A maker of packaging machines wants servo motors that carry their own inverters, so that the axes of a line can be chained on one cable and the control cabinet can shrink. The motors index, hold and reverse loads all day in rooms that are hosed down. Some axes are vertical and must not drop when power fails. After a restart, each must know its position without homing. Units are exchanged whole on the machine and repaired in a workshop, where wear parts must come out without disturbing the winding.

The machine fixes these interfaces:
- flange based on IEC 60072 FF165: pilot 130 j6, four 11 mm holes on a 165 mm circle
- plain shaft end 24 k6 by 50 mm, with an M8 centre thread
- one hybrid cable in and one out, fused at 20 A, with 750 V DC, earth, 24 V, two stop lines and Ethernet; each plug is drawn home by its two 4 mm pegs
- one M12 D-coded and two M8 A-coded sockets to IEC 61076-2

| Need | Target or limit |
|---|---|
| Volume | 3,000 a year |
| Price | 2,400 euro at most |
| Torque | 11 N m at standstill without end, 27 N m for seconds |
| Speed | 3,000 rpm |
| Sustained draw | 3 kW at most |
| Holding torque, power off | 12 N m |
| Position memory | 3,500 turns |
| Shaft load | 800 N radial at mid-length, 200 N pushing inwards |
| Bearing life at that load and speed | 20,000 h |
| Room from the shaft axis | 80 mm below and to each side, 165 mm above |
| Room behind the mounting face | 300 mm |
| Mass | 16 kg at most |
| Surroundings | IP65 with all sockets plugged or capped, 0 to 40 °C |

## Design

## What the shaft has to carry

The 800 N acts 25 mm in front of the mounting face. I put the front bearing's centre 19.5 mm behind that face and the rear one's 165 mm behind it. The front bearing then carries 800 × 190 / 145.5 = 1,045 N and the rear 245 N. A sealed 6206, with a catalogue rating of 19.5 kN, lasts (19,500 / 1,045)³ million turns, or about 36,000 h at 3,000 rpm. The 200 N thrust, less 90 N of spring preload, is too small beside 1,045 N to shorten that.

The 24 mm shaft end sees its highest bending at its shoulder: 20 N m, or 15 MPa. Peak torque adds 10 MPa of shear. Tripled for notches and combined, they make 68 MPa, against about 250 MPa that plain C45 endures in reversed bending.

The front bearing is fixed both ways. The rear one, a 6204, floats under a wave washer, so the shaft can grow with heat.

## Where the inverter can go

The drive needs about 48 mm of depth. Beside the motor it would reach 71 + 48 = 119 mm from the axis, against 80 allowed. Behind the motor it would end at 215 + 48 = 263 mm, leaving 37 mm for cooling. That could be made to fit, but every change of brake or encoder would begin with removing the inverter. On top, the deck lies 120 mm above the axis and the socket levers reach 147 mm. The motor's rear stays free, so the drive goes on top.

## Torque from a 60 mm stack

With a 72 mm bore and a 60 mm stack, 11 N m asks for 11 / (2π × 0.036² × 0.06) = 23 kPa of shear at the bore, and 27 N m for 55 kPa. Surface magnets of neodymium can give that.

A distributed winding would span 37 mm of arc at mid-slot, with phases crossing in the heads. Twelve coils, each round one 10 mm tooth, keep the heads short and can be needle-wound, which serves the price. Eight poles go with them. The magnets stand in three rings, each turned 5 degrees from the last, to reduce cogging. An aramid band holds them and leaves a 0.7 mm running gap.

Eight coils of 0.25 ohm lie between two lines, so 6 A at stall makes 3 × 6² × 1 = 108 W in cold copper. I estimate 1.85 N m per ampere warm. Peak torque would take 27 / 1.85 = 14.6 A rms; allowing for saturation I count on 16.6 A, whose crest of 23.5 A is only 6 percent below the power module's 25 A. That allowance is a guess, so a field calculation must confirm it before the module is ordered.

The stack is 0.2 mm larger than its aluminium bore. The two metals differ by about 11.4 millionths per kelvin, so a 125 mm fit lets go only after about 140 K of common heating, near 160 °C. A pin clocks the stack on its way in.

## Holding a vertical axis and knowing its place

A spring-applied brake of 15 N m sits between rotor and rear shield. Its torque reaches the housing through four M5 screws at 62 mm radius, 60 N each. The encoder is inductive and has no bearing of its own, so the shaft's thermal growth doesn't load it. Its 12 bits count 4,096 turns.

## Keeping the winding's heat out of the drive

The power module loses about 30 W. The drive's outside is about 0.05 m², which in still air at 8 W/m²K would run about 75 K above the room. Fins and two 35 mm fans are therefore needed.

The fans draw air from below, behind the motor, and push it down a hollow end plate and forward through a duct 105 by 7 mm under the drive. This path lies outside the sealed room. At a quarter of the fans' free 18 m³/h, 30 W warms the air by 20 K. A 1 mm phenolic sheet floors the duct and parts the drive from the motor.

## 750 volts, sealed but open to repair

The contacts of both hybrid sockets stand on a connector board that loops the bus onward and taps it through 10 A fuses. The inlet has sunk pins and the outlet bushes. Levers with slots take the plug's pegs, pull them down and hold them past the pivot, so a pull on the cable shuts the lever harder.

A capacitor board lies on the power module, with the control board above it. The two stop lines cut the gate drivers through separate channels. All motor leads rise through two 16 mm wire ways with O-rings, so none of them shows outside.

Flat gaskets seal the lid and rear cover. Machined feet beside them stop each joint at 0.8 mm, squeezing the 1 mm rubber by 20 percent and earthing the part. The shaft has a fluororubber lip seal.

## Shapes that suit 3,000 a year

The price decides the motor housing. A solid block of 142 × 142 × 188 mm weighs 10.2 kg, most of it to be cut away. An extrusion in 6063 brings the scooped corners, bore and bolt holes with it, and leaves far less metal to cut.

The flange is thick and carries the machine's load, so it is gravity die-cast in A356, with ribs behind a thin web. Rear shield, rear cover, drive housing, lid and end plate are thin and detailed. They are pressure die-cast in A380, with draft, and are machined only where they seal, locate or take screws. The fan shroud and carrier are moulded in flame-retardant glass-filled nylon.

Bearings, brake, encoder, fans, sockets and power module are bought.

## Going together and coming apart

The wound stator goes into the heated housing, and its leads are fed up the front wire way. The rotor enters with the flange, held by four M8 tie bolts. Shield and brake follow from behind, then rear bearing, cap and encoder. The drive is built up on top, and the rear cover closes last.

The star board's bore is 72 mm and the rotor is 70.6 mm across, so the rotor can leave backwards with brake and shield while the winding stays. The brake's lead ends on the control board, so this job also opens the drive lid. The fans unplug under their shroud, and the drive stays shut.

## Check against the brief

- **Volume:** the processes suit 3,000 a year; whether winding and assembly keep pace has yet to be worked out.
- **Price:** not costed; a priced parts list is due before release. The extruded housing, tooth coils and die castings serve it. The power module works against it, since its pin layout must be made to order.
- **Torque:** 11 and 27 N m are to be tested. At 3,000 rpm I expect heat to allow only about 7 N m without end.
- **Speed:** to be tested. I estimate that 27 N m at 3,000 rpm needs 475 V between lines, and 750 / √2 gives 530 V.
- **Sustained draw:** 7 N m at 3,000 rpm is 2.2 kW at the shaft, which leaves 0.8 kW for losses; to be tested. Peak torque at full speed is 8.5 kW, or 11.3 A before losses. That exceeds the 10 A fuses for seconds, so their time curve must be proved.
- **Holding torque:** met, 15 N m against 12. How far a vertical load sinks before the brake closes must be calculated from its closing time.
- **Position memory:** met, 4,096 turns.
- **Shaft load:** met, 68 MPa with notches against about 250 MPa.
- **Bearing life:** met for fatigue, 36,000 h. Grease life is to be tested.
- **Room:** met without plugs, with 71 mm below and to each side, 147 mm above and 268 mm behind. With plugs it isn't shown: only 29 mm is left above the M12 socket, so low angled plugs must be found.
- **Mass:** 13.8 kg by estimate, to be weighed.
- **IP65 and 40 °C:** to be tested, with a plug or cap on every socket.
- **Interfaces:** met by flange (130 j6, four 11 mm holes on 165 mm), shaft end (24 k6 by 50 mm, M8) and sockets.
- **Repair:** met. Rotor, brake and rear bearing come out backwards past the winding, and the front bearing comes off with the flange.

design.py (build123d, millimetres) builds the pieces and their assembly, and ends with product, the parts list, where each made piece names the folder of its shop programs. Its other words: bodies: what moves as one, the first standing still; joins: how the copies of a body hold; joints: a tree, each at 0 in the pose drawn; after: joints that move first; holds_by: the pair that keeps a setting, or hand, or load; stops: copies that meet at the end of a range; order: each copy with the way it comes from, and how far; show: about six seconds of the product at work; stands: false if it is held, hung or bolted down; mounted: what a wall, door or bench holds; along: threaded on before the wire is fixed; part_of: the larger machine; carries: the load of its use; yearly: how many are made in a year; spec: the ratings, loads, sizes and flows of such a product; drives: what moves each axis; harnesses: wires and cables with their ends, holds and runs, cut to length. Part 1 of 3:

FILE: design.py
"""Integrated servo drive motor: a 142 mm synchronous motor with brake and encoder, under its own inverter and fan module.

Motor pieces are built with z along the shaft and y up; drive pieces with x along the shaft and z up.
Both have their origin where the shaft's axis meets the flange face. Standard parts have their own origins.
"""
import math
from functools import cache

from build123d import *


# ---- General
PITCH = {3: 0.5, 4: 0.7, 5: 0.8, 8: 1.25}  # ISO coarse threads
CLEAR = {3: 3.4, 4: 4.5, 5: 5.5}  # clearance holes
SUNK = {3: 6.72, 5: 11.2}  # ISO 10642 heads
STOCK, FLANGE_STOCK = 0.5, 1  # left for machining on pressure and gravity die castings
LEAD, SPIGOT_PLAY = 0.5, 0.1  # lead-in chamfers; play of flange and shield in the housing
DRAFT, DRAFT_IN = 1.5, 3  # die castings, outside and inside
SHUT_OFF = 4  # lean of the faces where a mould's halves shut on each other
EDGE_BREAK = 0.3  # chamfer on the outside cut edges of flange and housing, which are drawn square
GASKET, GASKET_GAP, BULGE = 1, 0.8, 0.5  # sheet as cut and as squeezed, and its room beside a stop
CORD, GROOVE_W, GROOVE_DEEP = 2, 2.6, 1.6  # O-rings
LOCK_WASHER = {4: (4.1, 7, 1.2), 5: (5.1, 8.8, 1.6)}  # DIN 7980, pressed flat
DOWEL_D, DOWEL_L, DOWEL_IN, DOWEL_DRILL, DOWEL_SLIP = 4, 10, 6, 3.8, 4.1

# ---- Flange, IEC 60072 FF165
FRAME, FLANGE_T, FLANGE_R = 142, 17, 20
HALF = FRAME / 2
PILOT_D, PILOT_L = 130, 3.5  # j6
MOUNT_PCD, MOUNT_D = 165, 11
NOTCH_DEEP = 7
WEB, RECESS_R = 4.5, (33, 60)  # the flange's web, and the recess in its pilot
SPIGOT_D, SPIGOT_Z, SPIGOT_IN, RING_Z = 128, -23, 120, -20
HUB_D, HUB_Z, FLANGE_RIBS, RIB_T, FLANGE_RIB_Z = 71, -34, 8, 3, -15
SEAL_D, SEAL_W, SEAL_FLOOR = 47, 7, -7.5  # DIN 3760 30 x 47 x 7, its lip outward, against water and gear oil
THROAT_D, RELIEF_D, RELIEF_Z = 42, 55, -10
FRONT_BEARING, FRONT_Z = (30, 62, 16), -27.5  # 6206
BORE_CLIP = (65, 2, 2.15)  # DIN 472 62 x 2: groove, thickness, slot
FLANGE_DOWEL = (-33, -64)

# ---- Motor housing
SIDE_FLAT, SCOOP_R, RAIL = 40, 42, 42  # half the side's flat, the corner scoops, half the drive's seat
SCOOP_AT = (HALF + SIDE_FLAT + math.sqrt(2 * SCOOP_R**2 - (HALF - SIDE_FLAT) ** 2)) / 2
SLANT, SLANT_Z = 17, -183  # the rear face's angle, and its place on the axis
CHANNEL_W, CHANNEL_Z, TIE_AT, TIE_HOLE = 16, -144.5, (61, 36), 8.8
CHANNEL_LIP = 59.5  # the lip between channel and scoop ends here, in a land
EXTRUDED_BORE, WINDING_BORE, WINDING_Z, REAR_BORE = 113, 121, -126, 115
LOBE_AT, LOBE_R = 61, 8  # pockets for the shield's ears
PASSAGES, PASSAGE_D, PASSAGE_RING = [(-135, 0), (-178, 22)], 16, 20  # wire ways into the drive

# ---- Rear cover
BACK_Z, HUMP_W, HUMP_R, COVER_EDGE = -215, 89, 22, 6
SHOULDER_Z, SHOULDER_R, SHOULDER_Y = -208, 60, -8  # the shoulders sweep forward below this height
COVER_RIB = [(-44.5, -194), (-45, -212), (-60, -198.5), (-60, -177)]  # carries each lower scoop back along the hump: y and z
COVER_SCREW, COVER_NOTCH, FOOT_Z = (30, 64), 7, -169
COVER_WALL, COVER_DRAFT = 3, 0.75
COVER_STOP = (26, 63)  # beyond this corner on the slant, the screw feet bear on the housing

# ---- Stator: 12 slots, 62 turns of 1.0 wire a tooth, 1.96 N m/A rms cold and 1.85 warm; 27 N m at 3000 rpm takes 475 of the 530 V that the bus gives
STALL_AMPS, PEAK_AMPS, COIL_OHMS = 6, 16.6, 0.25  # rms and warm, for 11 and 27 N m; one coil, cold
STATOR_D, STATOR_BORE, SHEET, SHEETS, SLOTS = 125, 72, 0.5, 120, 12
STACK, STACK_Z = SHEET * SHEETS, -98
SHRINK_FIT = 0.2  # the cold stack goes into a housing at 170 C; warm together, they grip up to 160 C
TOOTH_W, TOOTH_NECK, TOOTH_ROOT, MOUTH_W, MOUTH_R = 10, 38.5, 55, 3, 37.2
STATOR_PIN, PIN_IN, PIN_NOTCH = (STACK_Z + STACK - 4, 0), 2, (4.2, 2.2)  # the notches form a groove, which rides on the pin and clocks the stack as it goes in
LINER, LINER_R, COIL_IN, COIL_OUT, NEEDLE = 0.25, 0.5, 39, 54.2, 2
CUFF = 3  # liners and wedges stand this far out of the stack and lap the end insulators: the least path from wire to iron
SLOT_L = STACK + 2 * CUFF
WEDGE = [(37.6, 1.5), (38.45, 3.9), (39.25, 3.9), (39.9, 0.7), (56.3, 0.5)]  # half its section
WEDGE_ROOT_R = 0.7  # where its blade meets its head
COIL_ENDS, COIL_WIRE, COIL_HOLE = (40.5, 52.5), 1, 1.2
INSULATOR_D, INSULATOR_H, GUARD_H = 119, 12.5, 8
BOARD_T, STAR_IN = 1.6, STATOR_BORE  # the rotor passes the star board: it comes out backward with brake and shield, for a change of brake or bearing
STAR_Z = STACK_Z - INSULATOR_H - BOARD_T
LEAD_R = 55.5  # phase leads
SENSOR_D, SENSOR_L, SENSOR_R, SENSOR_TURN, SENSOR_Z = 3, 10, 55, 135, -113.5  # thermistor

# ---- Rotor: 8 poles, north and south in turn
SHAFT_D, SHAFT_L, SHAFT_THREAD = 24, 50, (8, 19)  # DIN 748 shaft end, k6, with its shoulder in the flange face
COLLAR_D, SEAT_D, NECK_D, STUB_D = 37, 32, 30, 10
STUB_Z, TAIL_Z, TAIL_THREAD = -176, -192, (4, 10)
SLEEVE_D, MAGNET_T, MAGNET_ARC, POLES, ROWS, SKEW, BAND_T = 63, 3.5, 38, 8, 3, 5, 0.3
ROTOR_KEY, BRAKE_KEY, HUB_KEYWAY = (10, 8, 56, 5), (8, 7, 20, 4), 3.3  # DIN 6885 A: width, height, length, depth in the shaft
BALANCE_AT, BALANCE_D, BALANCE_DEEP = (-24, 0), 6, (8.5, 4)  # holes in the sleeve's rear and front face offset the keyways' empty ends
SHAFT_CLIPS = {30: (28.6, 1.5, 5, 3.5), 25: (23.9, 1.2, 4.4, 3), 20: (19, 1.2, 4, 2.6)}  # DIN 471: groove, thickness, lug, width

# ---- Rear shield, brake and encoder
SHIELD_Z, SHIELD_T, SHIELD_PCD, SHIELD_HUB, SHIELD_END, BOSS_D = -156, 4, 124, 55, -177, 10
EAR_Z, EAR_T, EAR_R, SKIRT_IN = -166, 6.5, 7.5, 107
LEAD_NOTCH, LEAD_NOTCH_R, LEAD_TURN = 7, 54, 68  # the brake's lead runs back through the shield's rim to the rear wire way
REAR_BEARING, REAR_Z, WAVE_H = (20, 47, 14), -172, 2.2  # 6204
CAP_D, CAP_T, CAP_PCD, CAP_BORE = 72, 5, 62, 39
BRAKE_D, BRAKE_L, BRAKE_PCD, BRAKE_BORE, BRAKE_SUNK, BRAKE_BOSS = 103, 40, 90, 25, 5.5, 11
BRAKE_FLANGE, BRAKE_DISC, BRAKE_PLATE, BRAKE_GAP, BRAKE_SLEEVE, BRAKE_HUB = 5, 6, 5, 0.2, 9, (38, 22)
BRAKE_HUB_Z = SHIELD_Z + BRAKE_FLANGE
ENCODER_D, ENCODER_L, ENCODER_PCD, ENCODER_EAR, ENCODER_PLUG = 46, 22, 56, 4, 13
ENCODER_Z = SHIELD_END - CAP_T

# ---- Drive housing and lid
DRIVE_FRONT, DRIVE_BACK, DRIVE_R = -17, -209, 10
SEAM, SHOULDER, DECK = 90, 111, 120
DRIVE_W, BELLY_W, SEAT_W, DECK_W = 138, 130, 110, 104
RIM, WALL, FLOOR, MODULE_Z = 4, 3, 81.2, 82
BARRIER_T = 1  # laminate between motor and drive
DRIVE_Z = HALF + BARRIER_T
LID_Z = SEAM + GASKET_GAP
LID_STOPS = (DRIVE_BACK + 2 * RIM, DRIVE_FRONT - DRIVE_R, DRIVE_W - 2 * (RIM + BULGE))  # within this, the lid's lugs bear on the housing's
DECK_FRONT, CHEEK_FRONT = -95, -77
PAD_FOOT, PAD_CROWN, PAD_TOP, PAD_W = (-189.5, -145), (-188, -148), 125, 38
DUCT_W, DUCT_ROOF, CHIMNEY_D, FOOT_D = 105, 79, 27, 14  # air duct under the floor
FIN_PITCH, FIN_T, FIN_GAP, FINS = 6.5, 2.4, 0.5, [((-117, -22), range(-4, 5)), ((-107, -68), (-7, -6, -5, 5, 6, 7))]  # ends and places; their tips stay off the barrier
GROMMET_AT, GROMMET_D = (22, 85.6), 5
STUD_X, STUD_TOP, STUD_L = -23, 121, 20
M12_AT, M12_TOP, M8_X, M8_Y, M8_TOP = (-174, 0), 136, -196.5, 30, 128.5
M12_BARREL, M8_BARREL, M12_FLANGE, M8_FLANGE = 14, 10, 17, 13  # panel threads; the square flanges lie between ribs of the lid, against turning

# ---- Hybrid sockets and their levers
SOCKET_X, SOCKET_Z = -70, 117
SOCKET_Y = 25.5
SOCKET_FOOT, SOCKET_BODY = (46, 35, 4.5), (42, 20, 14)
SOCKET_WAY, WAY_R, SOCKET_SCREW, LUG_Y, PIVOT_D = (36, 15), 2.5, (18, 13.6), 21, 3
SHELL_FLOAT, SHELL_SEAT = 0.6, 2.7  # a shell centres on its insert, and may shift this far on the lid before its screws are tightened
LID_WAY = [size + 2 * SHELL_FLOAT + 1 for size in SOCKET_WAY]
INSERT_PLAY, INSERT_CORD, INSERT_GROOVE, INSERT_SEAL_Z, INSERT_SCREW = 0.1, 1.5, (2, 1.2), 2.5, (3.5, 6.8)
LEVER_T, LEVER_R, LEVER_HUB, LEVER_FRONT, LEVER_WEB = 1.2, 1.8, 5.5, 26, (10.5, 21)
PEG_AT, PEG_D = (1, 11.8), 4  # the hybrid plug's two pegs when it is home: past the pivot, so that a pull holds the lever shut
JAW_W, JAW_BACK, JAW_DETENT = 4.7, -8.5, (-1.6, 13.4)  # the slot that takes a peg; its hump presses the plug 0.3 further into its seal, and then holds the lever
LEVER_CAM = [(-5.6, 14.8), (-1.6, 19.2), (4, 21)]
LEVER_HOOK = [(20.5, 10.5), (13, 4), (10.5, 6), (20, 14.5), (20, 17.5), (6, 17.5)]
TAB_W, TAB_Z, TAB_L, TAB_BEND = 26, 22, 8.5, 45
LEVER_OPEN, LEVER_HOLE, LEVER_PLAY, WASHER_GAP = 34, 3.15, 0.2, 0.55

# ---- End plate and fan module
PLATE_BACK, PLATE_LOW, PLATE_WALL, WINDOW = -215, 71.6, 2, (56, 92, 115)
SHROUD_BACK, SHROUD_LOW, SHROUD_R, SHROUD_DRAFT = -268, 89, 5, 1.2
SHROUD_WALL, WELL_AT, WELL_D, WELL_FLOOR = 2.2, (36, 107.5), 8.2, 2.5
LIP_BACK, LIP_LOW, LIP_STEP, LIP_W = -253, 83, 85.5, 94
FAN, FAN_T, FAN_PITCH, FAN_BORE, FAN_HUB, FAN_AT = 35, 10, 29, 33, 18, (-233.5, 18)
FAN_TOP = SHROUD_LOW + FAN_T
CARRIER_SCREW, CARRIER_EAR, FAN_PLUG = (40, 92.5), (10.5, 7), (-258, 0, 96.5)
CARRIER_WALL, POCKET_R = 1.8, 1.2  # the carrier's wall, and the upright corners of its pockets

# ---- Electronics
MODULE, MODULE_X, MODULE_PLATE, MODULE_LID = (99, 97, 12), -74.5, 3, 9
POWER_Z, SPACER = MODULE_Z + MODULE[2], 8
UPPER_Z = POWER_Z + BOARD_T + SPACER
UPPER_TOP = UPPER_Z + BOARD_T
BOARD_W, POWER_X, CONTROL_X, LINK_X = 104, (-203.5, -25), (-203.5, -146), (-110, -38)
EARTH_POST, EARTH_POST_L, EARTH_TONGUE, HEADER_AT, HEADER = (-136, -45), 15, 14, (-176, 38), (24, 4)
EARTH_Z = UPPER_Z - EARTH_POST_L
HEAD_ROOM = 8  # round an M4 head: the lid's spot faces, and the way through the capacitor board to the module's screws
TERMINAL_X, BUS_TERMINAL, BUS_PADS = -113, (-133, -27), (-105, -27)
POWER_PINS_X, POWER_PINS, SIGNAL_PINS_AT = -86, (-30, -20, -7.5, 0, 7.5), (-52, 30)  # the power module's pins
WIRE_PITCH, WIRE_HOLE, PIN_HOLE, CONTACT_HOLE = 7.8, 1.75, 1.6, 2.2  # for power leads, module pins and socket contacts
LINK_CAP, LINK_CAP_PITCH, LINK_CAPS = (57.5, 27, 12), 52.5, [(-174, -27.7), (-174, -0.3)]  # slim film capacitors, under their board
GAP_PAD, GAP_PAD_AT, FILM_X, FILM_W = (50, 40, 1), (-174, -8), (-146, -101), 90
SUPPLY_Y, NETWORK_Y = 22.5, 39  # plugs between connector and control board

# ---- Nets, in the order of their pins
PHASES, BUS_NETS = ["U", "V", "W"], ["DC-", "DC+"]
SUPPLY_NETS = ["+24V", "GND", "EN1", "COM1", "EN2", "COM2"]
NETWORK_NETS = [f"{pair}{port}{pole}" for port in (1, 2) for pair in ("TX", "RX") for pole in "+-"]
ENCODER_NETS = ["+5V", "GND", "CLOCK+", "CLOCK-", "DATA+", "DATA-"]
BRAKE_NETS, FAN_NETS, SENSOR_NETS = ["+24V", "BRAKE"], ["+24V", "FAN"], ["PTC", "GND"]


def mirrored(spots):
    return [(a, side * b) for a, b in spots for side in (-1, 1)]


def across(spots):
    return [(side * a, b) for a, b in spots for side in (-1, 1)]


def polar(radius, turn):
    return radius * math.cos(math.radians(turn)), radius * math.sin(math.radians(turn))


def circle_of(pcd, count, start=0):
    return [polar(pcd / 2, start + 360 / count * k) for k in range(count)]


def slant_at(y):
    return SLANT_Z - y * math.tan(math.radians(SLANT))


# ---- Hole patterns
TIES = mirrored(across([TIE_AT]))
MOUNTS = circle_of(MOUNT_PCD, 4, 45)
COVER_UPPER = across([COVER_SCREW])
COVER_LOWER = [(x, -y) for x, y in COVER_UPPER]
LOBES = circle_of(2 * LOBE_AT, 4, 45)
SHIELD_SCREWS = circle_of(SHIELD_PCD, 4, 45)
BRAKE_SCREWS = circle_of(BRAKE_PCD, 3, 30)
CAP_SCREWS = circle_of(CAP_PCD, 3, 90)
ENCODER_SCREWS = circle_of(ENCODER_PCD, 2)
DRIVE_SCREWS = [(-48, -37), (-48, 37), (-176, -35), (-152, 35)]
DRIVE_DOWELS = [(-58, 37), (-166, -37)]
LID_SCREWS = mirrored([(-36, 58), (-110, 58), (-184, 58)])
MODULE_SCREWS = mirrored([(MODULE_X - 43, 42), (MODULE_X + 43, 42)])
CONTROL_POSTS = mirrored([(-192, 46), (-160, 46)])
LINK_POSTS = mirrored([(-92, 43), (-44, 43)])
PLATE_LOWER, PLATE_UPPER, CARRIER_SCREWS = across([(57, 84.5)]), across([(61, 106)]), across([CARRIER_SCREW])
WELLS = across([WELL_AT])
SOCKETS, M8S, FANS = mirrored([(SOCKET_X, SOCKET_Y)]), mirrored([(M8_X, M8_Y)]), mirrored([FAN_AT])
M12_CONTACTS, M8_CONTACTS = circle_of(5, 4, 225)[::-1], [(1.7, -0.5), (1.08, 1.45), (-1.7, -0.5), (-1.08, 1.45)]  # IEC 61076-2-101 and -104, female faces, pins 1 to 4
SOCKET_HOLES = mirrored(across([SOCKET_SCREW]))
SOCKET_SCREWS = [(x + a, y + b) for x, y in SOCKETS for a, b in SOCKET_HOLES]
FAN_SCREWS = [(x + s * FAN_PITCH / 2, y + s * FAN_PITCH / 2) for x, y in FANS for s in (-1, 1)]
THREAD = {"shield": 11, "cover": 13, "drive": 12, "cap": 9, "lid": 9.7, "module": 7, "post": 7, "earth": 9.2, "plate": 7, "socket": 5.6, "stud": 11.5}  # depths

LEVEL = Pos(0, 0, HALF)
AXIAL = LEVEL * Location(Plane.YZ)
SLANT_FACE = Plane((0, 0, SLANT_Z), (1, 0, 0), (0, math.sin(math.radians(SLANT)), math.cos(math.radians(SLANT))))
UP, DOWN = (Align.CENTER, Align.CENTER, Align.MIN), (Align.CENTER, Align.CENTER, Align.MAX)
FLIP = Rot(180, 0, 0)
CUT, KEEP = Mode.SUBTRACT, Mode.INTERSECT


# ================================================================ Features
def prism(sketch, start, end, draft=0, on=Plane.XY):
    """A sketch extruded from one level to another, narrowing by the draft."""
    with BuildPart() as feature:
        extrude(sketch, amount=abs(end - start), dir=(0, 0, 1), taper=draft)
    return on.offset(start).location * (feature.part if end > start else feature.part.mirror(Plane.XY))


def turned(profile):
    """A closed profile of (diameter, z), revolved about z."""
    with BuildPart() as feature:
        with BuildSketch(Plane.XZ):
            with BuildLine():
                Polyline(*[(d / 2, z) for d, z in profile], close=True)
            make_face()
        revolve(axis=Axis.Z)
    return feature.part


def discs(spots, d):
    with BuildSketch() as sketch:
        with Locations(*spots):
            Circle(d / 2)
    return sketch.sketch


def tiles(spots, length, width, radius):
    with BuildSketch() as sketch:
        with Locations(*spots):
            RectangleRounded(length, width, radius)
    return sketch.sketch


def plan(back, front, width, back_r, front_r=None):
    """A rectangle from back to front, centred across, with rounded corners."""
    with BuildSketch() as sketch:
        with Locations(((back + front) / 2, 0)):
            Rectangle(front - back, width)
        fillet(sketch.vertices().group_by(Axis.X)[0], back_r)
        fillet(sketch.vertices().group_by(Axis.X)[-1], front_r or back_r)
    return sketch.sketch


def holes(spots, d, start, end, on=Plane.XY):
    add(prism(discs(spots, d), start, end, on=on), mode=CUT)


def countersinks(spots, d, mouth, level, way, on=Plane.XY):
    """90 degree mouths on holes that run from level along way."""
    cone = turned([(0, level), (mouth, level), (d, level + way * (mouth - d) / 2), (0, level + way * (mouth - d) / 2)])
    add([on.location * Pos(*spot) * cone for spot in spots], mode=CUT)


def tapped(spots, d, level, depth, on=Plane.XY):
    """Blind threads, with the tap drill two pitches deeper; the sign of depth is their way."""
    core, floor = d - PITCH[d], level + depth + math.copysign(2 * PITCH[d], depth)
    hole = turned([(0, level), (d, level), (d, level + depth), (core, level + depth), (core, floor), (0, floor)])
    add([on.location * Pos(*spot) * hole for spot in spots], mode=CUT)


def reamed(spots, level, on=Plane.XY):
    """Dowel holes, with the drill a little deeper than the reamer."""
    holes(spots, DOWEL_D, level, level - DOWEL_IN, on)
    holes(spots, DOWEL_DRILL, level, level - DOWEL_IN - 1, on)


def edges_at(part, z):
    return part.edges().filter_by(lambda e: abs(e.bounding_box().min.Z - z) < 0.01 and abs(e.bounding_box().max.Z - z) < 0.01)


# ================================================================ Motor body
def channels(grow=0):
    """The four bolt channels, open to the sides."""
    with BuildSketch() as sketch:
        with Locations(*[(x + math.copysign(CHANNEL_W, x), y) for x, y in TIES]):
            SlotCenterToCenter(2 * CHANNEL_W, CHANNEL_W + 2 * grow)
    return sketch.sketch


def screw_corners(spots, grow=0):
    """The cover's screw recesses, open to the side and to the top or bottom."""
    reach = HALF / 2 - COVER_NOTCH
    return tiles([(x + math.copysign(reach, x), y + math.copysign(reach, y)) for x, y in spots], HALF + 2 * grow, HALF + 2 * grow, COVER_NOTCH + grow)


def body_outline(inset=0):
    """The square with its four scooped corners."""
    with BuildSketch() as sketch:
        Rectangle(FRAME - 2 * inset, FRAME - 2 * inset)
        with GridLocations(2 * SCOOP_AT, 2 * SCOOP_AT, 2, 2):
            Circle(SCOOP_R + inset, mode=CUT)
        Rectangle(2 * (RAIL - inset), HALF - inset, align=(Align.CENTER, Align.MIN))
    return sketch.sketch


def housing_section():
    with BuildSketch() as section:
        add(body_outline())
        fillet(section.vertices(), 0.6)
        Circle(EXTRUDED_BORE / 2, mode=CUT)
        add(discs(TIES, TIE_HOLE), mode=CUT)
    return section.sketch


HOUSING_BORE = [(SPIGOT_D + 1, -FLANGE_T), (SPIGOT_D, -FLANGE_T - 1.2), (SPIGOT_D, SPIGOT_Z - 0.5), (STATOR_D, SPIGOT_Z - 3), (STATOR_D, STACK_Z),
                (WINDING_BORE, STACK_Z), (WINDING_BORE, WINDING_Z), (EXTRUDED_BORE - 1, WINDING_Z - 3)]


def make_motor_housing():
    with BuildPart() as housing:
        add(prism(housing_section(), -FLANGE_T, BACK_Z))
        add(turned([(0, -FLANGE_T), *HOUSING_BORE, (0, HOUSING_BORE[-1][1])]), mode=CUT)
        add(prism(channels(), CHANNEL_Z, BACK_Z), mode=CUT)
        with BuildSketch(Plane.XY.offset(CHANNEL_Z)):  # lands on the channels' lips
            with Locations(*mirrored(across([(CHANNEL_LIP + CHANNEL_W / 2, TIE_AT[1] + CHANNEL_W / 2)]))):
                Rectangle(CHANNEL_W, CHANNEL_W / 2)
        extrude(amount=BACK_Z - CHANNEL_Z, mode=CUT)
        holes([(0, 0)], REAR_BORE, SHIELD_Z + 1, BACK_Z)
        holes(LOBES, 2 * LOBE_R, EAR_Z, BACK_Z)
        tapped(SHIELD_SCREWS, 5, EAR_Z, THREAD["shield"])
        for row in (COVER_UPPER, COVER_LOWER):
            tapped(row, 5, BACK_Z, slant_at(row[0][1]) + THREAD["cover"] - BACK_Z)
        split(bisect_by=SLANT_FACE, keep=Keep.TOP)
        holes([FLANGE_DOWEL], DOWEL_D, -FLANGE_T, -FLANGE_T - DOWEL_IN - 1)
        holes(PASSAGES, PASSAGE_D, HALF, SIDE_FLAT, Plane.ZX)
        with BuildSketch(Plane.ZX.offset(HALF)):  # seats of the O-rings, which reach through the heat barrier
            with Locations(*PASSAGES):
                Circle((PASSAGE_RING + CORD + GROOVE_W) / 2)
                Circle((PASSAGE_RING + CORD - GROOVE_W) / 2, mode=CUT)
        extrude(amount=BARRIER_T - GROOVE_DEEP, mode=CUT)
        tapped(DRIVE_SCREWS, 5, HALF, -THREAD["drive"], Plane.ZX)
        reamed(DRIVE_DOWELS, HALF, Plane.ZX)
        holes([STATOR_PIN], DOWEL_D, HALF, SIDE_FLAT, Plane.ZX)
    return housing.part


FRONT_SEAT = FRONT_Z + FRONT_BEARING[2]
SPIGOT_FIT = SPIGOT_D - SPIGOT_PLAY
FLANGE_FRONT_BORE = [(SEAL_D + 0.8, PILOT_L), (SEAL_D, PILOT_L - 1), (SEAL_D, SEAL_FLOOR), (THROAT_D, SEAL_FLOOR)]
FLANGE_REAR_BORE = [(FRONT_BEARING[1] + 2 * LEAD, HUB_Z), (FRONT_BEARING[1], HUB_Z + LEAD), (FRONT_BEARING[1], FRONT_SEAT), (RELIEF_D, FRONT_SEAT),
                    (RELIEF_D, RELIEF_Z), (THROAT_D, RELIEF_Z)]
FLANGE_PILOT = [(PILOT_D - 2 * LEAD, PILOT_L), (PILOT_D, PILOT_L - LEAD), (PILOT_D, 0)]
FLANGE_SPIGOT = [(SPIGOT_FIT - 2 * LEAD, SPIGOT_Z), (SPIGOT_FIT, SPIGOT_Z + LEAD), (SPIGOT_FIT, -FLANGE_T)]


def flange_casting():
    stock = FLANGE_STOCK
    back, front, more = -FLANGE_T - stock, PILOT_L + stock, 2 * stock
    with BuildPart() as casting:
        add(prism(tiles([(0, 0)], FRAME, FRAME, FLANGE_R), back, stock, DRAFT))
        add(prism(channels(), -NOTCH_DEEP, front, -DRAFT_IN), mode=CUT)
        add(prism(discs([(0, 0)], PILOT_D + stock), front, -NOTCH_DEEP, -DRAFT_IN))
        add(prism(discs([(0, 0)], SPIGOT_D + more), SPIGOT_Z - stock, -FLANGE_T, -DRAFT_IN))
        add(prism(discs([(0, 0)], SPIGOT_IN), SPIGOT_Z - stock, -WEB, DRAFT_IN), mode=CUT)
        add(prism(discs([(0, 0)], HUB_D), HUB_Z - stock, -WEB, -DRAFT))
        fillet(edges_at(casting.part, -WEB), 3)
        rib = prism(plan(HUB_D / 2 - 2, SPIGOT_IN / 2 + 2, RIB_T + 1.5, 1), -WEB + 1, FLANGE_RIB_Z, DRAFT_IN)
        with PolarLocations(0, FLANGE_RIBS):
            add(rib)
        inner, outer = (2 * r for r in RECESS_R)
        add(turned([(inner, front), (outer, front), (outer - 3, 0), (inner + 3, 0)]), mode=CUT)
        fillet(edges_at(casting.part, 0), 2)
        add(turned([(0, front), (SEAL_D - more, front), (SEAL_D - 2 * more, SEAL_FLOOR + stock), (THROAT_D - 2 * more, SEAL_FLOOR + stock), (THROAT_D - more, FRONT_SEAT - stock),
                    (FRONT_BEARING[1] - 2 * more, FRONT_SEAT - stock), (FRONT_BEARING[1] - more, HUB_Z - stock), (0, HUB_Z - stock)]), mode=CUT)
    return casting.part


def make_front_flange():
    with BuildPart() as flange:
        add(flange_casting())
        add(turned([(0, PILOT_L), *FLANGE_PILOT, (2 * FRAME, 0), (2 * FRAME, SHAFT_L), (0, SHAFT_L)]), mode=CUT)
        add(turned([(0, HUB_Z), (BRAKE_D, HUB_Z), (BRAKE_D, SPIGOT_Z), *FLANGE_SPIGOT, (2 * FRAME, -FLANGE_T), (2 * FRAME, STACK_Z), (0, STACK_Z)]), mode=CUT)
        add(turned([(0, PILOT_L), *FLANGE_FRONT_BORE, *FLANGE_REAR_BORE[::-1], (0, HUB_Z)]), mode=CUT)
        holes([(0, 0)], BORE_CLIP[0], FRONT_Z, FRONT_Z - BORE_CLIP[2])
        with BuildSketch(Plane.XY.offset(RING_Z)):  # O-ring groove
            Circle(SPIGOT_D / 2)
            Circle(SPIGOT_D / 2 - GROOVE_DEEP, mode=CUT)
        extrude(amount=GROOVE_W / 2, both=True, mode=CUT)
        holes(MOUNTS, MOUNT_D, 0, -FLANGE_T)
        holes(TIES, 8, -NOTCH_DEEP, -FLANGE_T)
        holes([FLANGE_DOWEL], DOWEL_SLIP, -FLANGE_T, -FLANGE_T + DOWEL_IN)
    return flange.part


def cover_back(inset):
    """The cover's back: two swept shoulders, and between them the hump over the encoder."""
    front = slant_at(-HALF) + SHOULDER_R
    bodies = []
    for width, back, low, radius in ((FRAME, SHOULDER_Z, SHOULDER_Y - SHOULDER_R, SHOULDER_R), (HUMP_W, BACK_Z, -HALF, HUMP_R)):
        with BuildPart() as body:
            with BuildSketch(Plane.YZ) as side:
                with Locations((low + inset, back + inset)):
                    Rectangle(2 * FRAME, front - back, align=Align.MIN)
                fillet(side.vertices().group_by(Axis.X)[0].sort_by(Axis.Y)[0], radius - inset)
            extrude(amount=FRAME, both=True)
            add(prism(plan(inset - width / 2, width / 2 - inset, 4 * FRAME, 1), back, front, -1), mode=KEEP)
            fillet(body.edges().filter_by(lambda e: abs(e.center().X) > 1 and e.center().Y < FRAME and e.center().Z < front - 1), COVER_EDGE - inset)
        bodies.append(body.part)
    return bodies


def cover_outline(inset=0):
    with BuildSketch() as sketch:
        add(body_outline(inset))
        add(channels(inset), mode=CUT)
        if inset:
            add(screw_corners(COVER_UPPER + COVER_LOWER, inset), mode=CUT)
        fillet(sketch.vertices(), 2 if inset else 1)
    return sketch.sketch


def cover_casting():
    front = slant_at(-HALF) + 1
    shoulders, hump = cover_back(0)
    with BuildPart() as room:
        add(cover_back(COVER_WALL))
        add(prism(cover_outline(COVER_WALL), front, BACK_Z, DRAFT), mode=KEEP)
    with BuildPart() as casting:
        add(hump)
        add(prism(screw_corners(COVER_UPPER, 0.3), BACK_Z, SHOULDER_Z, DRAFT_IN), mode=CUT)
        add(shoulders)
        with BuildSketch(Plane.YZ) as rib:
            Polygon(*COVER_RIB[::-1], align=None)
            fillet(rib.vertices().sort_by(Axis.Y)[0], 2)
        extrude(amount=HALF, both=True)
        add(prism(cover_outline(), front, BACK_Z - 1, COVER_DRAFT), mode=KEEP)
        add(prism(screw_corners(COVER_LOWER, 0.6), BACK_Z, FOOT_Z, COVER_DRAFT), mode=CUT)
        with BuildSketch(Plane.YZ):  # bevel under the end plate
            with Locations((HALF, BACK_Z)):
                Rectangle(3.5, 3.5, rotation=45)
        extrude(amount=HALF, both=True, mode=CUT)
        split(bisect_by=SLANT_FACE.offset(STOCK), keep=Keep.BOTTOM)
        add(room.part, mode=CUT)
    return casting.part


def make_rear_cover():
    with BuildPart() as cover:
        add(cover_casting())
        split(bisect_by=SLANT_FACE, keep=Keep.BOTTOM)
        with BuildSketch(SLANT_FACE):  # the gasket's face lies behind the four feet, which set its squeeze and earth the cover
            Rectangle(2 * COVER_STOP[0], 2 * FRAME)
            Rectangle(2 * FRAME, 2 * COVER_STOP[1])
        extrude(amount=-GASKET_GAP, mode=CUT)
        holes(COVER_UPPER + COVER_LOWER, CLEAR[5], BACK_Z, CHANNEL_Z)
        countersinks(COVER_UPPER, CLEAR[5], SUNK[5], SHOULDER_Z, 1)
    return cover.part


def make_cover_gasket():
    with BuildPart() as land:
        with BuildSketch(Plane.XY.offset(BACK_Z)):
            add(cover_outline())
            Rectangle(FRAME, FRAME - 0.6, mode=KEEP)
            add(cover_outline(RIM), mode=CUT)
            add(discs(LOBES, 2 * LOBE_R), mode=CUT)
        extrude(amount=HALF)
    with BuildPart() as gasket:
        with BuildSketch():
            add(SLANT_FACE.to_local_coords(land.part.split(SLANT_FACE).faces().filter_by(SLANT_FACE)[0]))
            add(tiles(mirrored(across([[edge - BULGE + HALF / 2 for edge in COVER_STOP]])), HALF, HALF, 1), mode=CUT)
        extrude(amount=GASKET, dir=(0, 0, 1))
    return gasket.part


# ================================================================ Stator
def on_tooth(radial, sideways):
    """A point beside a tooth, seen from the slot that lies along x."""
    half = math.radians(180 / SLOTS)
    return radial * math.cos(half) + sideways * math.sin(half), radial * math.sin(half) - sideways * math.cos(half)


def slot_corners():
    side = [(STATOR_BORE / 2 - 2, MOUTH_W / 2), (MOUTH_R, MOUTH_W / 2), on_tooth(TOOTH_NECK, TOOTH_W / 2), on_tooth(TOOTH_ROOT, TOOTH_W / 2)]
    return [*[(x, -y) for x, y in side], (TOOTH_ROOT / math.cos(math.pi / SLOTS), 0), *side[::-1]]


def slotted_ring(outer, bore):
    with BuildSketch() as slot:
        Polygon(*slot_corners(), align=None)
        fillet(slot.vertices(), LINER_R)
    with BuildSketch() as ring:
        Circle(outer / 2)
        Circle(bore / 2, mode=CUT)
        with PolarLocations(0, SLOTS, 180 / SLOTS):
            add(slot.sketch, mode=CUT)
    return ring.sketch


def make_lamination():
    with BuildPart() as lamination:
        extrude(slotted_ring(STATOR_D + SHRINK_FIT, STATOR_BORE), amount=SHEET)
        extrude(tiles([(0, STATOR_D / 2)], PIN_NOTCH[0], 2 * PIN_NOTCH[1], 0.3), amount=SHEET, mode=CUT)
    return lamination.part


def make_end_insulator():
    with BuildPart() as insulator:
        extrude(slotted_ring(INSULATOR_D, STATOR_BORE + 1), amount=CUFF)
        add(turned([(INSULATOR_D, CUFF), (INSULATOR_D - 0.4, INSULATOR_H), (INSULATOR_D - 3.6, INSULATOR_H), (INSULATOR_D - 4, CUFF)]))
        guard = prism(plan(MOUTH_R, TOOTH_NECK + 0.3, TOOTH_W - 0.4, 0.4), CUFF, GUARD_H, 1)  # keeps the coil out of the bore
        with PolarLocations(0, SLOTS):
            add(guard)
    return insulator.part


def liner_corners():
    """Round the slot from mouth to mouth, under both tooth shoes."""
    return slot_corners()[1:-1]


def make_slot_liner():
    with BuildPart() as liner:
        with BuildSketch():
            with BuildLine():
                FilletPolyline(*liner_corners(), radius=LINER_R + LINER)
                offset(amount=LINER, side=Side.LEFT)
            make_face()
        extrude(amount=SLOT_L, dir=(0, 0, 1))
    return liner.part


def make_slot_wedge():
    """Its head shuts the slot behind the liner's lips, and its blade parts the two phases."""
    with BuildPart() as wedge:
        with BuildSketch() as section:
            Polygon(*[(x, -y) for x, y in WEDGE], *WEDGE[::-1], align=None)
            fillet(section.vertices().group_by(Axis.X)[-2], WEDGE_ROOT_R)
        extrude(amount=SLOT_L)
    return wedge.part


def make_coil():
    # the turns and their resin are one body
    wide, long = TOOTH_W + 2 * LINER, SLOT_L
    with BuildPart() as coil:
        for radial in (COIL_IN, COIL_OUT):
            build = radial * math.tan(math.pi / SLOTS) - NEEDLE / 2 - wide / 2
            with BuildSketch(Plane.YZ.offset(radial)):
                with Locations((0, STACK / 2)):
                    RectangleRounded(wide + 2 * build, long + 2 * build, build)
        loft()
        with Locations((COIL_IN, 0, STACK / 2)):
            Box(COIL_OUT, wide, long, mode=CUT)
        add(prism(discs([(r, 0) for r in COIL_ENDS], COIL_WIRE), -CUFF - 1, STAR_Z - STACK_Z - 0.5))
    return coil.part


def make_star_board():
    with BuildPart() as board:
        with BuildSketch():
            Circle(INSULATOR_D / 2)
            Circle(STAR_IN / 2, mode=CUT)
            for radius in COIL_ENDS:
                with PolarLocations(radius, SLOTS):
                    Circle(COIL_HOLE / 2, mode=CUT)
            add(discs([(k * WIRE_PITCH, LEAD_R) for k in (-1, 0, 1)], WIRE_HOLE), mode=CUT)
            with PolarLocations(SENSOR_R + SENSOR_D, 1, SENSOR_TURN):  # notch for the thermistor's sleeve
                SlotCenterToCenter(2 * SENSOR_D, SENSOR_D + 0.1, mode=CUT)
        extrude(amount=BOARD_T)
    return board.part


def make_thermistor():
    """Reaches in between two end turns, where the resin beds it. Its sleeve and leads are insulated all the way to the controller."""
    with BuildPart() as bead:
        Cylinder(SENSOR_D / 2, SENSOR_L, align=UP)
        fillet(bead.edges().group_by(Axis.Z)[-1], 1)
    return bead.part


# ================================================================ Rotor
BRAKE_SHOULDER, REAR_SHOULDER = BRAKE_HUB_Z + BRAKE_HUB[1], REAR_Z + REAR_BEARING[2]
SHAFT_FRONT = [(SHAFT_D, SHAFT_L, 0.5), (FRONT_BEARING[0] + 0.01, 0, 1), (COLLAR_D, FRONT_Z, LEAD)]  # diameter, where it begins, length of its lead-in
SHAFT_REAR = [(STUB_D - 0.02, TAIL_Z, LEAD), (REAR_BEARING[0] + 0.01, STUB_Z, LEAD), (BRAKE_BORE - 0.03, REAR_SHOULDER, LEAD), (NECK_D, BRAKE_SHOULDER, LEAD),
              (SEAT_D + 0.04, STACK_Z - 1.5, 1.5), (COLLAR_D, STACK_Z + STACK, LEAD)]
CLIP_Z = {30: FRONT_SEAT, 25: BRAKE_HUB_Z - SHAFT_CLIPS[25][1], 20: REAR_Z - SHAFT_CLIPS[20][1]}
CLIP_GROOVES = [(groove, CLIP_Z[d] - (0 if d == 30 else 0.1), thick + 0.1) for d, (groove, thick, _, _) in SHAFT_CLIPS.items()]
KEYWAYS = [(ROTOR_KEY, SEAT_D, STACK_Z + STACK / 2), (BRAKE_KEY, BRAKE_BORE, BRAKE_HUB_Z + BRAKE_HUB[1] / 2)]


def stepped(steps, way):
    """The outline of a row of shaft steps that rise along way."""
    points = []
    for d, z, lead in steps:
        points += [(points[-1][0], z)] if points else []
        points += [(d - 2 * LEAD, z), (d, z + way * lead)]
    return points


def make_shaft():
    with BuildPart() as shaft:
        add(turned([(0, SHAFT_L), *stepped(SHAFT_FRONT, -1), *stepped(SHAFT_REAR, 1)[::-1], (0, TAIL_Z)]))
        for d, z, width in CLIP_GROOVES:
            add(turned([(d, z), (COLLAR_D, z), (COLLAR_D, z + width), (d, z + width)]), mode=CUT)
        for (width, height, length, deep), d, z in KEYWAYS:
            with BuildSketch(Plane.ZX.offset(d / 2 - deep)):
                with Locations((z, 0)):
                    SlotOverall(length, width)
            extrude(amount=height, mode=CUT)
        tapped([(0, 0)], SHAFT_THREAD[0], SHAFT_L, -SHAFT_THREAD[1])
        tapped([(0, 0)], TAIL_THREAD[0], TAIL_Z, TAIL_THREAD[1])
        countersinks([(0, 0)], SHAFT_THREAD[0], SHAFT_THREAD[0] + 2, SHAFT_L, -1)
        countersinks([(0, 0)], TAIL_THREAD[0], TAIL_THREAD[0] + 2, TAIL_Z, 1)
    return shaft.part


def make_rotor_sleeve():
    with BuildPart() as sleeve:
        with BuildSketch():
            Circle(SLEEVE_D / 2)
            Circle(SEAT_D / 2, mode=CUT)
        extrude(amount=STACK)
        chamfer(sleeve.edges().filter_by(GeomType.CIRCLE), LEAD)
        Box(SEAT_D / 2 + HUB_KEYWAY, ROTOR_KEY[0], STACK, align=(Align.MIN, Align.CENTER, Align.MIN), mode=CUT)
        holes([BALANCE_AT], BALANCE_D, 0, BALANCE_DEEP[0])
        holes([BALANCE_AT], BALANCE_D, STACK, STACK - BALANCE_DEEP[1])
    return sleeve.part


def make_magnet():
    with BuildPart() as magnet:
        with BuildSketch(Plane.XZ):
            with Locations((SLEEVE_D / 2 + 0.03, 0)):  # glue line
                Rectangle(MAGNET_T - 0.06, STACK / ROWS, align=Align.MIN)
        revolve(axis=Axis.Z, revolution_arc=MAGNET_ARC)
    return magnet.part


def ring(bore, outer, height, edge=0):
    with BuildPart() as part:
        with BuildSketch():
            Circle(outer / 2)
            Circle(bore / 2, mode=CUT)
        extrude(amount=height)
        if edge:
            chamfer(part.edges().filter_by(GeomType.CIRCLE), edge)
    return part.part


def make_rotor_band():
    return ring(SLEEVE_D + 2 * MAGNET_T, SLEEVE_D + 2 * (MAGNET_T + BAND_T), STACK)


# ================================================================ Rear shield, brake, encoder
SHIELD_FIT = REAR_BORE - SPIGOT_PLAY
SHIELD_PILOT = [(SHIELD_FIT - 2 * LEAD, SHIELD_Z), (SHIELD_FIT, SHIELD_Z - LEAD), (SHIELD_FIT, EAR_Z)]


def lead_notch(end):
    """Half of the notch for the brake's lead, widening from the dish's floor to one end."""
    with BuildSketch() as notch:
        with PolarLocations(LEAD_NOTCH_R + LEAD_NOTCH / 2, 1, LEAD_TURN):
            SlotCenterToCenter(LEAD_NOTCH, LEAD_NOTCH)
    return prism(notch.sketch, SHIELD_Z - SHIELD_T, end, -DRAFT_IN)


def shield_casting():
    """A dish: the brake bolts to its floor, the skirt centres it, and four ears carry it."""
    face, back, parting, rear = SHIELD_Z + STOCK, SHIELD_Z - SHIELD_T, EAR_Z + STOCK, EAR_Z - EAR_T
    with BuildSketch() as rim:
        Circle(REAR_BORE / 2 - 0.5)
        add(discs(LOBES, 2 * EAR_R))
        fillet(rim.vertices().filter_by(lambda v: abs(v.Y) > 1 and math.hypot(v.X, v.Y) < REAR_BORE / 2), 1)
    with BuildSketch() as hub:
        Circle(SHIELD_HUB / 2 + 0.5)
        add(discs(CAP_SCREWS, BOSS_D))
        fillet(hub.vertices().filter_by(lambda v: abs(v.Y) > 1 and math.hypot(v.X, v.Y) < SHIELD_HUB / 2 + 0.6), 1.5)
    with BuildPart() as casting:
        add(prism(discs([(0, 0)], REAR_BORE + 2 * STOCK), face, parting, -DRAFT))
        add(prism(rim.sketch, parting, rear, DRAFT))
        add(prism(discs([(0, 0)], SKIRT_IN), rear, back, DRAFT_IN), mode=CUT)
        fillet(edges_at(casting.part, back), 1)
        add(prism(hub.sketch, back, SHIELD_END - STOCK, DRAFT))
        add(prism(discs(BRAKE_SCREWS, BOSS_D + 1), back, SHIELD_Z - BRAKE_BOSS, DRAFT_IN))
        rib = prism(plan(SHIELD_HUB / 2 - 2, SKIRT_IN / 2 + 2, RIB_T, 1), back, back - 4.5, DRAFT_IN)
        with PolarLocations(0, 6, 30):
            add(rib)
        add(prism(discs([(0, 0)], REAR_BEARING[1] - 0.6), SHIELD_END - STOCK, face, 2), mode=CUT)
        add(prism(discs(BRAKE_SCREWS, 3.8), SHIELD_Z - BRAKE_BOSS, SHIELD_Z - 2, DRAFT_IN), mode=CUT)
        add(prism(discs(CAP_SCREWS, 3.1), SHIELD_END - STOCK, SHIELD_END + 8, 2), mode=CUT)
        add(prism(discs(circle_of(CAP_PCD - 2, 3, 90), 5), face, SHIELD_Z - 8, DRAFT_IN), mode=CUT)
        add(prism(discs(SHIELD_SCREWS, 5), rear, parting, DRAFT_IN), mode=CUT)
        for end in (face, rear):
            add(lead_notch(end), mode=CUT)
    return casting.part


def make_rear_shield():
    with BuildPart() as shield:
        add(shield_casting())
        add(turned([(0, SHIELD_Z), *SHIELD_PILOT, (FRAME, EAR_Z), (FRAME, SHIELD_END), (0, SHIELD_END)]), mode=KEEP)
        holes([(0, 0)], REAR_BEARING[1], SHIELD_Z, SHIELD_END)
        countersinks([(0, 0)], REAR_BEARING[1], REAR_BEARING[1] + 2 * LEAD, SHIELD_END, 1)
        holes(SHIELD_SCREWS, CLEAR[5], SHIELD_Z, SHIELD_END)
        holes(BRAKE_SCREWS, 5, SHIELD_Z, SHIELD_END)
        tapped(CAP_SCREWS, 4, SHIELD_END, THREAD["cap"])
    return shield.part


CAP_SPIGOT = (REAR_BEARING[1] - 0.04, REAR_Z - WAVE_H - ENCODER_Z)
CAP_OUTSIDE = [(CAP_SPIGOT[0] - 0.6, CAP_SPIGOT[1]), (CAP_SPIGOT[0], CAP_SPIGOT[1] - 0.3), (CAP_SPIGOT[0], CAP_T), (CAP_D - 2 * LEAD, CAP_T), (CAP_D, CAP_T - LEAD), (CAP_D, 0)]


def make_bearing_cap():
    with BuildPart() as cap:
        add(turned([(CAP_BORE, CAP_SPIGOT[1]), *CAP_OUTSIDE, (CAP_BORE + 2 * LEAD, 0), (CAP_BORE, LEAD)]))
        holes(CAP_SCREWS, CLEAR[4], 0, CAP_T)
        holes(ENCODER_SCREWS, 3, 0, CAP_T)
    return cap.part


BRAKE_COIL_Z = BRAKE_FLANGE + BRAKE_DISC + BRAKE_PLATE + BRAKE_GAP
BRAKE_LEAD = polar(LEAD_NOTCH_R, LEAD_TURN)


def make_brake_body():
    with BuildPart() as body:
        add(prism(discs([(0, 0)], BRAKE_D), BRAKE_COIL_Z, BRAKE_L))
        chamfer(body.edges().group_by(Axis.Z)[-1], 1)
        Cylinder(BRAKE_D / 2, BRAKE_FLANGE, align=UP)
        add(prism(discs(BRAKE_SCREWS, BRAKE_SLEEVE), BRAKE_FLANGE, BRAKE_COIL_Z))
        add(prism(Rot(0, 0, LEAD_TURN) * tiles([(BRAKE_D / 2, 0)], 8, 5, 1), BRAKE_COIL_Z, BRAKE_COIL_Z + 5))  # the lead's outlet
        holes([(0, 0)], BRAKE_HUB[0] + 2, 0, BRAKE_L)
        holes(BRAKE_SCREWS, 5.3, 0, BRAKE_L)
        holes(BRAKE_SCREWS, 9.5, BRAKE_L - BRAKE_SUNK, BRAKE_L)
    return body.part


def make_brake_plate():
    # drawn closed; its coil lifts it by the gap before the shaft runs
    with BuildPart() as plate:
        with BuildSketch(Plane.XY.offset(BRAKE_FLANGE + BRAKE_DISC)):
            Circle(BRAKE_D / 2 - 0.5)
            Circle(BRAKE_HUB[0] / 2 + 1, mode=CUT)
            add(discs(BRAKE_SCREWS, BRAKE_SLEEVE + 0.4), mode=CUT)
        extrude(amount=BRAKE_PLATE)
    return plate.part


def make_brake_rotor():
    with BuildPart() as rotor:
        with Locations((0, 0, BRAKE_FLANGE)):
            Cylinder((BRAKE_PCD - BRAKE_SLEEVE) / 2 - 1, BRAKE_DISC, align=UP)
            Cylinder(BRAKE_HUB[0] / 2, BRAKE_HUB[1], align=UP)
            Cylinder(BRAKE_BORE / 2, BRAKE_HUB[1], align=UP, mode=CUT)
            Box(BRAKE_KEY[0], BRAKE_BORE / 2 + HUB_KEYWAY, BRAKE_HUB[1], align=(Align.CENTER, Align.MIN, Align.MIN), mode=CUT)
    return rotor.part


def make_encoder_case():
    with BuildPart() as case:
        Cylinder(ENCODER_D / 2, ENCODER_L, align=DOWN)
        chamfer(case.edges().group_by(Axis.Z)[0], 1)
        with BuildSketch():
            SlotCenterToCenter(ENCODER_PCD, 9)
        extrude(amount=-ENCODER_EAR)
        Cylinder(CAP_BORE / 2 - 0.02, 2, align=UP)
        holes([(0, 0)], 17, 2, -ENCODER_L)
        holes(ENCODER_SCREWS, CLEAR[3], 0, -ENCODER_EAR)
        with Locations((0, ENCODER_D / 2, -ENCODER_PLUG)):  # socket for a JST GH 6 plug
            Box(11, 4, 6.4)
            Box(9, 4, 4.4, mode=CUT)
    return case.part


ENCODER_HUB_Z = TAIL_Z - ENCODER_Z - 4


def make_encoder_hub():
    with BuildPart() as hub:
        add(turned([(STUB_D, 2), (16, 2), (16, ENCODER_HUB_Z), (CLEAR[4], ENCODER_HUB_Z), (CLEAR[4], TAIL_Z - ENCODER_Z), (STUB_D, TAIL_Z - ENCODER_Z)]))
    return hub.part


# ================================================================ Drive
CAST_BACK = DRIVE_BACK - 1.2  # the rear faces are milled flat
PLATE_BOSS = DRIVE_BACK + 11


def lid_bosses():
    """Six lugs that reach in from the side walls."""
    with BuildSketch() as sketch:
        with Locations(*[(x, y + math.copysign(BOSS_D, y)) for x, y in LID_SCREWS]):
            SlotCenterToCenter(2 * BOSS_D, BOSS_D - 1, rotation=90)
    return sketch.sketch


def drive_opening():
    return plan(DRIVE_BACK + RIM, DRIVE_FRONT - RIM, DRIVE_W - 2 * RIM, 2, DRIVE_R - RIM)


def drive_room():
    with BuildSketch() as sketch:
        add(drive_opening())
        add(lid_bosses(), mode=CUT)
        fillet(sketch.vertices().filter_by(lambda v: abs(v.Y) > DRIVE_W / 2 - RIM - 0.01 and any(abs(v.X - x) < BOSS_D / 2 for x, _ in LID_SCREWS)), 2)
    return sketch.sketch

def drive_housing_casting():
    low, top, roof = DRIVE_Z - STOCK, SEAM + STOCK, DUCT_ROOF
    with BuildPart() as room:
        loft([Pos(0, 0, FLOOR) * plan(DRIVE_BACK + RIM + 0.5, DRIVE_FRONT - RIM - 0.6, BELLY_W - 2 * RIM, 2, DRIVE_R - RIM), Pos(0, 0, top) * drive_opening()])
        fillet(edges_at(room.part, FLOOR), 1)
        add(prism(lid_bosses(), top, FLOOR - 1, -DRAFT_IN), mode=CUT)
        add(prism(tiles([(DRIVE_BACK, y) for y, _ in PLATE_LOWER], 2 * (PLATE_BOSS - DRIVE_BACK), 6.8, 2), FLOOR - 1, SEAM - 2, DRAFT_IN), mode=CUT)
        add(prism(tiles([(MODULE_X, 0)], MODULE[0] + 2, MODULE[1] + 2, 3), FLOOR - 1, MODULE_Z + STOCK, 10), mode=CUT)
        add(prism(discs(CONTROL_POSTS, BOSS_D), FLOOR - 1, MODULE_Z + STOCK, 10), mode=CUT)
        add(prism(discs([EARTH_POST], BOSS_D), FLOOR - 1, EARTH_Z + STOCK, DRAFT_IN), mode=CUT)
    with BuildPart() as duct:
        add(prism(plan(DRIVE_BACK - 10, DRIVE_FRONT + 10, DUCT_W, 3), low, roof, 4))
        fillet(edges_at(duct.part, roof), 1)
        for (back, front), places in FINS:
            add(prism(tiles([((back + front) / 2, k * FIN_PITCH) for k in places], front - back, FIN_T, 1), roof + 0.5, DRIVE_Z + FIN_GAP, DRAFT_IN), mode=CUT)
        for spots, d in ((PASSAGES, CHIMNEY_D), (DRIVE_SCREWS, FOOT_D), (DRIVE_DOWELS + MODULE_SCREWS, BOSS_D - 1), (CONTROL_POSTS, BOSS_D - 3)):
            add(prism(discs(spots, d), roof + 0.5, low - 0.5, DRAFT_IN), mode=CUT)
        add(prism(discs([EARTH_POST], BOSS_D - 1), roof + 0.5, roof - WALL, DRAFT_IN), mode=CUT)
    with BuildPart() as casting:
        loft([Pos(0, 0, z) * plan(CAST_BACK + 0.35 * k, DRIVE_FRONT - 0.6 * k, width, 1, DRIVE_R) for k, (z, width) in enumerate(((top, DRIVE_W), (FLOOR, BELLY_W), (low, SEAT_W)))])
        add(room.part, mode=CUT)
        add(duct.part, mode=CUT)
        add(prism(discs(PASSAGES, PASSAGE_D + 1.2), FLOOR, low, DRAFT_IN), mode=CUT)
        add(prism(discs(DRIVE_SCREWS, 9.4), MODULE_Z + STOCK, DRIVE_SEAT + STOCK, 4), mode=CUT)
        add(prism(discs(LID_SCREWS, 3.2), top, SEAM - 9, 2), mode=CUT)
        add(prism(discs(MODULE_SCREWS, 3.2), MODULE_Z + STOCK, MODULE_Z - 8, 2), mode=CUT)
        add(prism(discs([EARTH_POST], 3.2), EARTH_Z + STOCK, EARTH_Z - 9, 2), mode=CUT)
        add(prism(discs(DRIVE_DOWELS, 3.4), low, DRIVE_Z + DOWEL_IN - STOCK, DRAFT_IN), mode=CUT)
    return casting.part


DRIVE_SEAT = MODULE_Z - 6.5  # the heads lie below the power module


def make_drive_housing():
    with BuildPart() as housing:
        add(drive_housing_casting())
        add(prism(plan(DRIVE_BACK, 0, 2 * FRAME, 1), DRIVE_Z, SEAM), mode=KEEP)
        add(prism(tiles([(MODULE_X, 0)], MODULE[0] + 3, MODULE[1] + 3, 3), MODULE_Z, SEAM), mode=CUT)
        holes(CONTROL_POSTS, BOSS_D, MODULE_Z, SEAM)
        holes([EARTH_POST], BOSS_D, EARTH_Z, SEAM)
        holes(DRIVE_SCREWS, CLEAR[5], DRIVE_Z, MODULE_Z)
        holes(DRIVE_SCREWS, 10, DRIVE_SEAT, MODULE_Z)
        holes(DRIVE_DOWELS, DOWEL_SLIP, DRIVE_Z, DRIVE_Z + DOWEL_IN)
        tapped(LID_SCREWS, 4, SEAM, -THREAD["lid"])
        tapped(MODULE_SCREWS, 4, MODULE_Z, -THREAD["module"])
        tapped([EARTH_POST], 4, EARTH_Z, -THREAD["earth"])
        tapped(CONTROL_POSTS, 3, MODULE_Z, -THREAD["post"])
        tapped(PLATE_LOWER, 3, DRIVE_BACK, THREAD["plate"], Plane.YZ)
        holes([GROMMET_AT], GROMMET_D, DRIVE_BACK, PLATE_BOSS, Plane.YZ)
    return housing.part


def make_heat_barrier():
    """Floors the duct and keeps the motor's heat from the drive, which stands on it with its side walls and bosses only; the four drive screws earth the motor."""
    with BuildPart() as barrier:
        with BuildSketch():
            add(plan(DRIVE_BACK, DRIVE_FRONT - 1.2, SEAT_W + 1, 1, DRIVE_R))
            add(discs(PASSAGES, PASSAGE_RING + CORD + GROOVE_W), mode=CUT)
            add(discs(DRIVE_SCREWS, CLEAR[5]), mode=CUT)
            add(discs(DRIVE_DOWELS, DOWEL_D + 0.3), mode=CUT)
        extrude(amount=BARRIER_T)
    return barrier.part


PEDESTAL = SOCKET_Z - GASKET_GAP
LID_SEAT = SHOULDER - 5.5


def drive_lid_casting():
    low, roof = SEAM - STOCK, SHOULDER - WALL
    with BuildSketch() as deck:
        add(plan(CAST_BACK + 0.55, CHEEK_FRONT, DECK_W, 0.4, 1.2))
        add(plan(DECK_FRONT, 0, DECK_W - 2 * WALL, 1), mode=CUT)
    with BuildSketch() as pocket:
        RectangleRounded(SOCKET_FOOT[0] - 2 * WALL, SOCKET_FOOT[1] - 2 * WALL, 2)
        add(tiles([(x + math.copysign(4, x), y + math.copysign(4, y)) for x, y in SOCKET_HOLES], 15, 15, 3.5), mode=CUT)
    with BuildPart() as room:
        add(prism(drive_room(), low, roof, 2.3))
        fillet(edges_at(room.part, roof), 1)
        add(prism(plan(DRIVE_BACK + RIM + 0.7, DECK_FRONT - WALL, DECK_W - 2 * WALL, 2), roof - 2, DECK - WALL, DRAFT_IN))
        fillet(edges_at(room.part, DECK - WALL), 0.8)
        add(prism(plan(PAD_CROWN[0] + 2, PAD_CROWN[1] - 2, PAD_W - 8, 3), DECK - WALL, PAD_TOP - WALL, 5))
        for spots, flange, seat in (([M12_AT], M12_FLANGE, PAD_TOP - WALL), (M8S, M8_FLANGE, DECK - WALL)):
            ribs = [(x, y + side * (flange + RIB_T + 0.2) / 2) for x, y in spots for side in (-1, 1)]
            add(prism(tiles(ribs, flange - 2, RIB_T, 1), seat + 1, seat - 2, DRAFT_IN), mode=CUT)
        for x, y in SOCKETS:
            add(prism(Pos(x, y) * pocket.sketch, roof, PEDESTAL - WALL, 5))
        add(prism(tiles([(STUD_X + 5, 0)], 20, 10, 4.9), roof + 1, SHOULDER - THREAD["stud"] - 3.4, DRAFT_IN), mode=CUT)
        add(prism(tiles([(DRIVE_BACK, y + math.copysign(4, y)) for y, _ in PLATE_UPPER], 2 * (PLATE_BOSS - DRIVE_BACK), 15, 2), roof + 1, PLATE_UPPER[0][1] - 3.2, DRAFT_IN), mode=CUT)
    with BuildPart() as casting:
        add(prism(plan(CAST_BACK, DRIVE_FRONT, DRIVE_W, 1, DRIVE_R), low, SHOULDER, DRAFT))
        chamfer(edges_at(casting.part, SHOULDER), 0.4)
        add(prism(deck.sketch, SHOULDER - 0.6, DECK, DRAFT))
        loft([Pos(0, 0, DECK) * plan(*PAD_FOOT, PAD_W, 5), Pos(0, 0, PAD_TOP) * plan(*PAD_CROWN, PAD_W - 3, 4)])
        fillet(edges_at(casting.part, PAD_TOP), 1)
        add(prism(tiles([(x - 1, y) for x, y in SOCKETS], SOCKET_FOOT[0] + 5, SOCKET_FOOT[1] + 0.6, 2), SHOULDER, PEDESTAL + STOCK, DRAFT_IN))
        add(room.part, mode=CUT)
        add(prism(tiles(SOCKETS, *LID_WAY, 2), PEDESTAL - WALL, PEDESTAL + STOCK, 5), mode=CUT)
        add(prism(discs(LID_SCREWS, 8.6), SHOULDER, LID_SEAT + STOCK, 5), mode=CUT)
        add(prism(discs(LID_SCREWS, 4.4), low, LID_SEAT + STOCK, 2.4), mode=CUT)
        add(prism(discs([(STUD_X, 0)], 3.9), SHOULDER, SHOULDER - THREAD["stud"], DRAFT_IN), mode=CUT)
    return casting.part


def make_drive_lid():
    with BuildPart() as lid:
        add(drive_lid_casting())
        add(prism(plan(DRIVE_BACK, 0, 2 * FRAME, 1), SEAM, M12_TOP), mode=KEEP)
        with BuildSketch(Plane.XY.offset(SEAM)):  # the gasket's face lies above the six lugs, which set its squeeze and earth the lid
            add(plan(CAST_BACK, 0, 2 * FRAME, 1))
            add(plan(*LID_STOPS, 1), mode=CUT)
        extrude(amount=GASKET_GAP, mode=CUT)
        add(prism(plan(DECK_FRONT + 0.5, 0, DECK_W - 3 * WALL, 1), PEDESTAL, DECK), mode=CUT)
        holes(LID_SCREWS, CLEAR[4], SEAM, SHOULDER)
        holes(LID_SCREWS, HEAD_ROOM, LID_SEAT, SHOULDER)
        holes([M12_AT], M12_BARREL + 0.25, SHOULDER, PAD_TOP)
        holes(M8S, M8_BARREL + 0.25, SHOULDER, DECK)
        tapped(SOCKET_SCREWS, 3, PEDESTAL, -THREAD["socket"])
        tapped([(STUD_X, 0)], 5, SHOULDER, -THREAD["stud"])
        tapped(PLATE_UPPER, 3, DRIVE_BACK, THREAD["plate"], Plane.YZ)
    return lid.part


def make_lid_gasket():
    with BuildPart() as gasket:
        with BuildSketch():
            add(plan(DRIVE_BACK, DRIVE_FRONT, DRIVE_W, 1, DRIVE_R))
            add(drive_opening(), mode=CUT)
        extrude(amount=GASKET)
    return gasket.part


def end_plate_outline(inset=0):
    side, deck, low = DRIVE_W / 2 - inset, DECK_W / 2 + 0.5 - inset, PLATE_LOW + 0.7 * inset
    with BuildSketch() as sketch:
        with BuildLine():
            ThreePointArc((SEAT_W / 2 + 1 - inset / 2, low), (BELLY_W / 2 - 1.1 * inset, FLOOR), (side, SEAM))
            Polyline((side, SEAM), (side - 0.5, SHOULDER - inset), (deck, SHOULDER - inset), (deck, DECK + 0.2 - inset), (0, DECK + 0.2 - inset), (0, low), (SEAT_W / 2 + 1 - inset / 2, low))
        make_face()
        mirror(about=Plane.YZ)
        fillet(sketch.vertices().filter_by(lambda v: abs(v.X) > 1), 1.2)
    return sketch.sketch
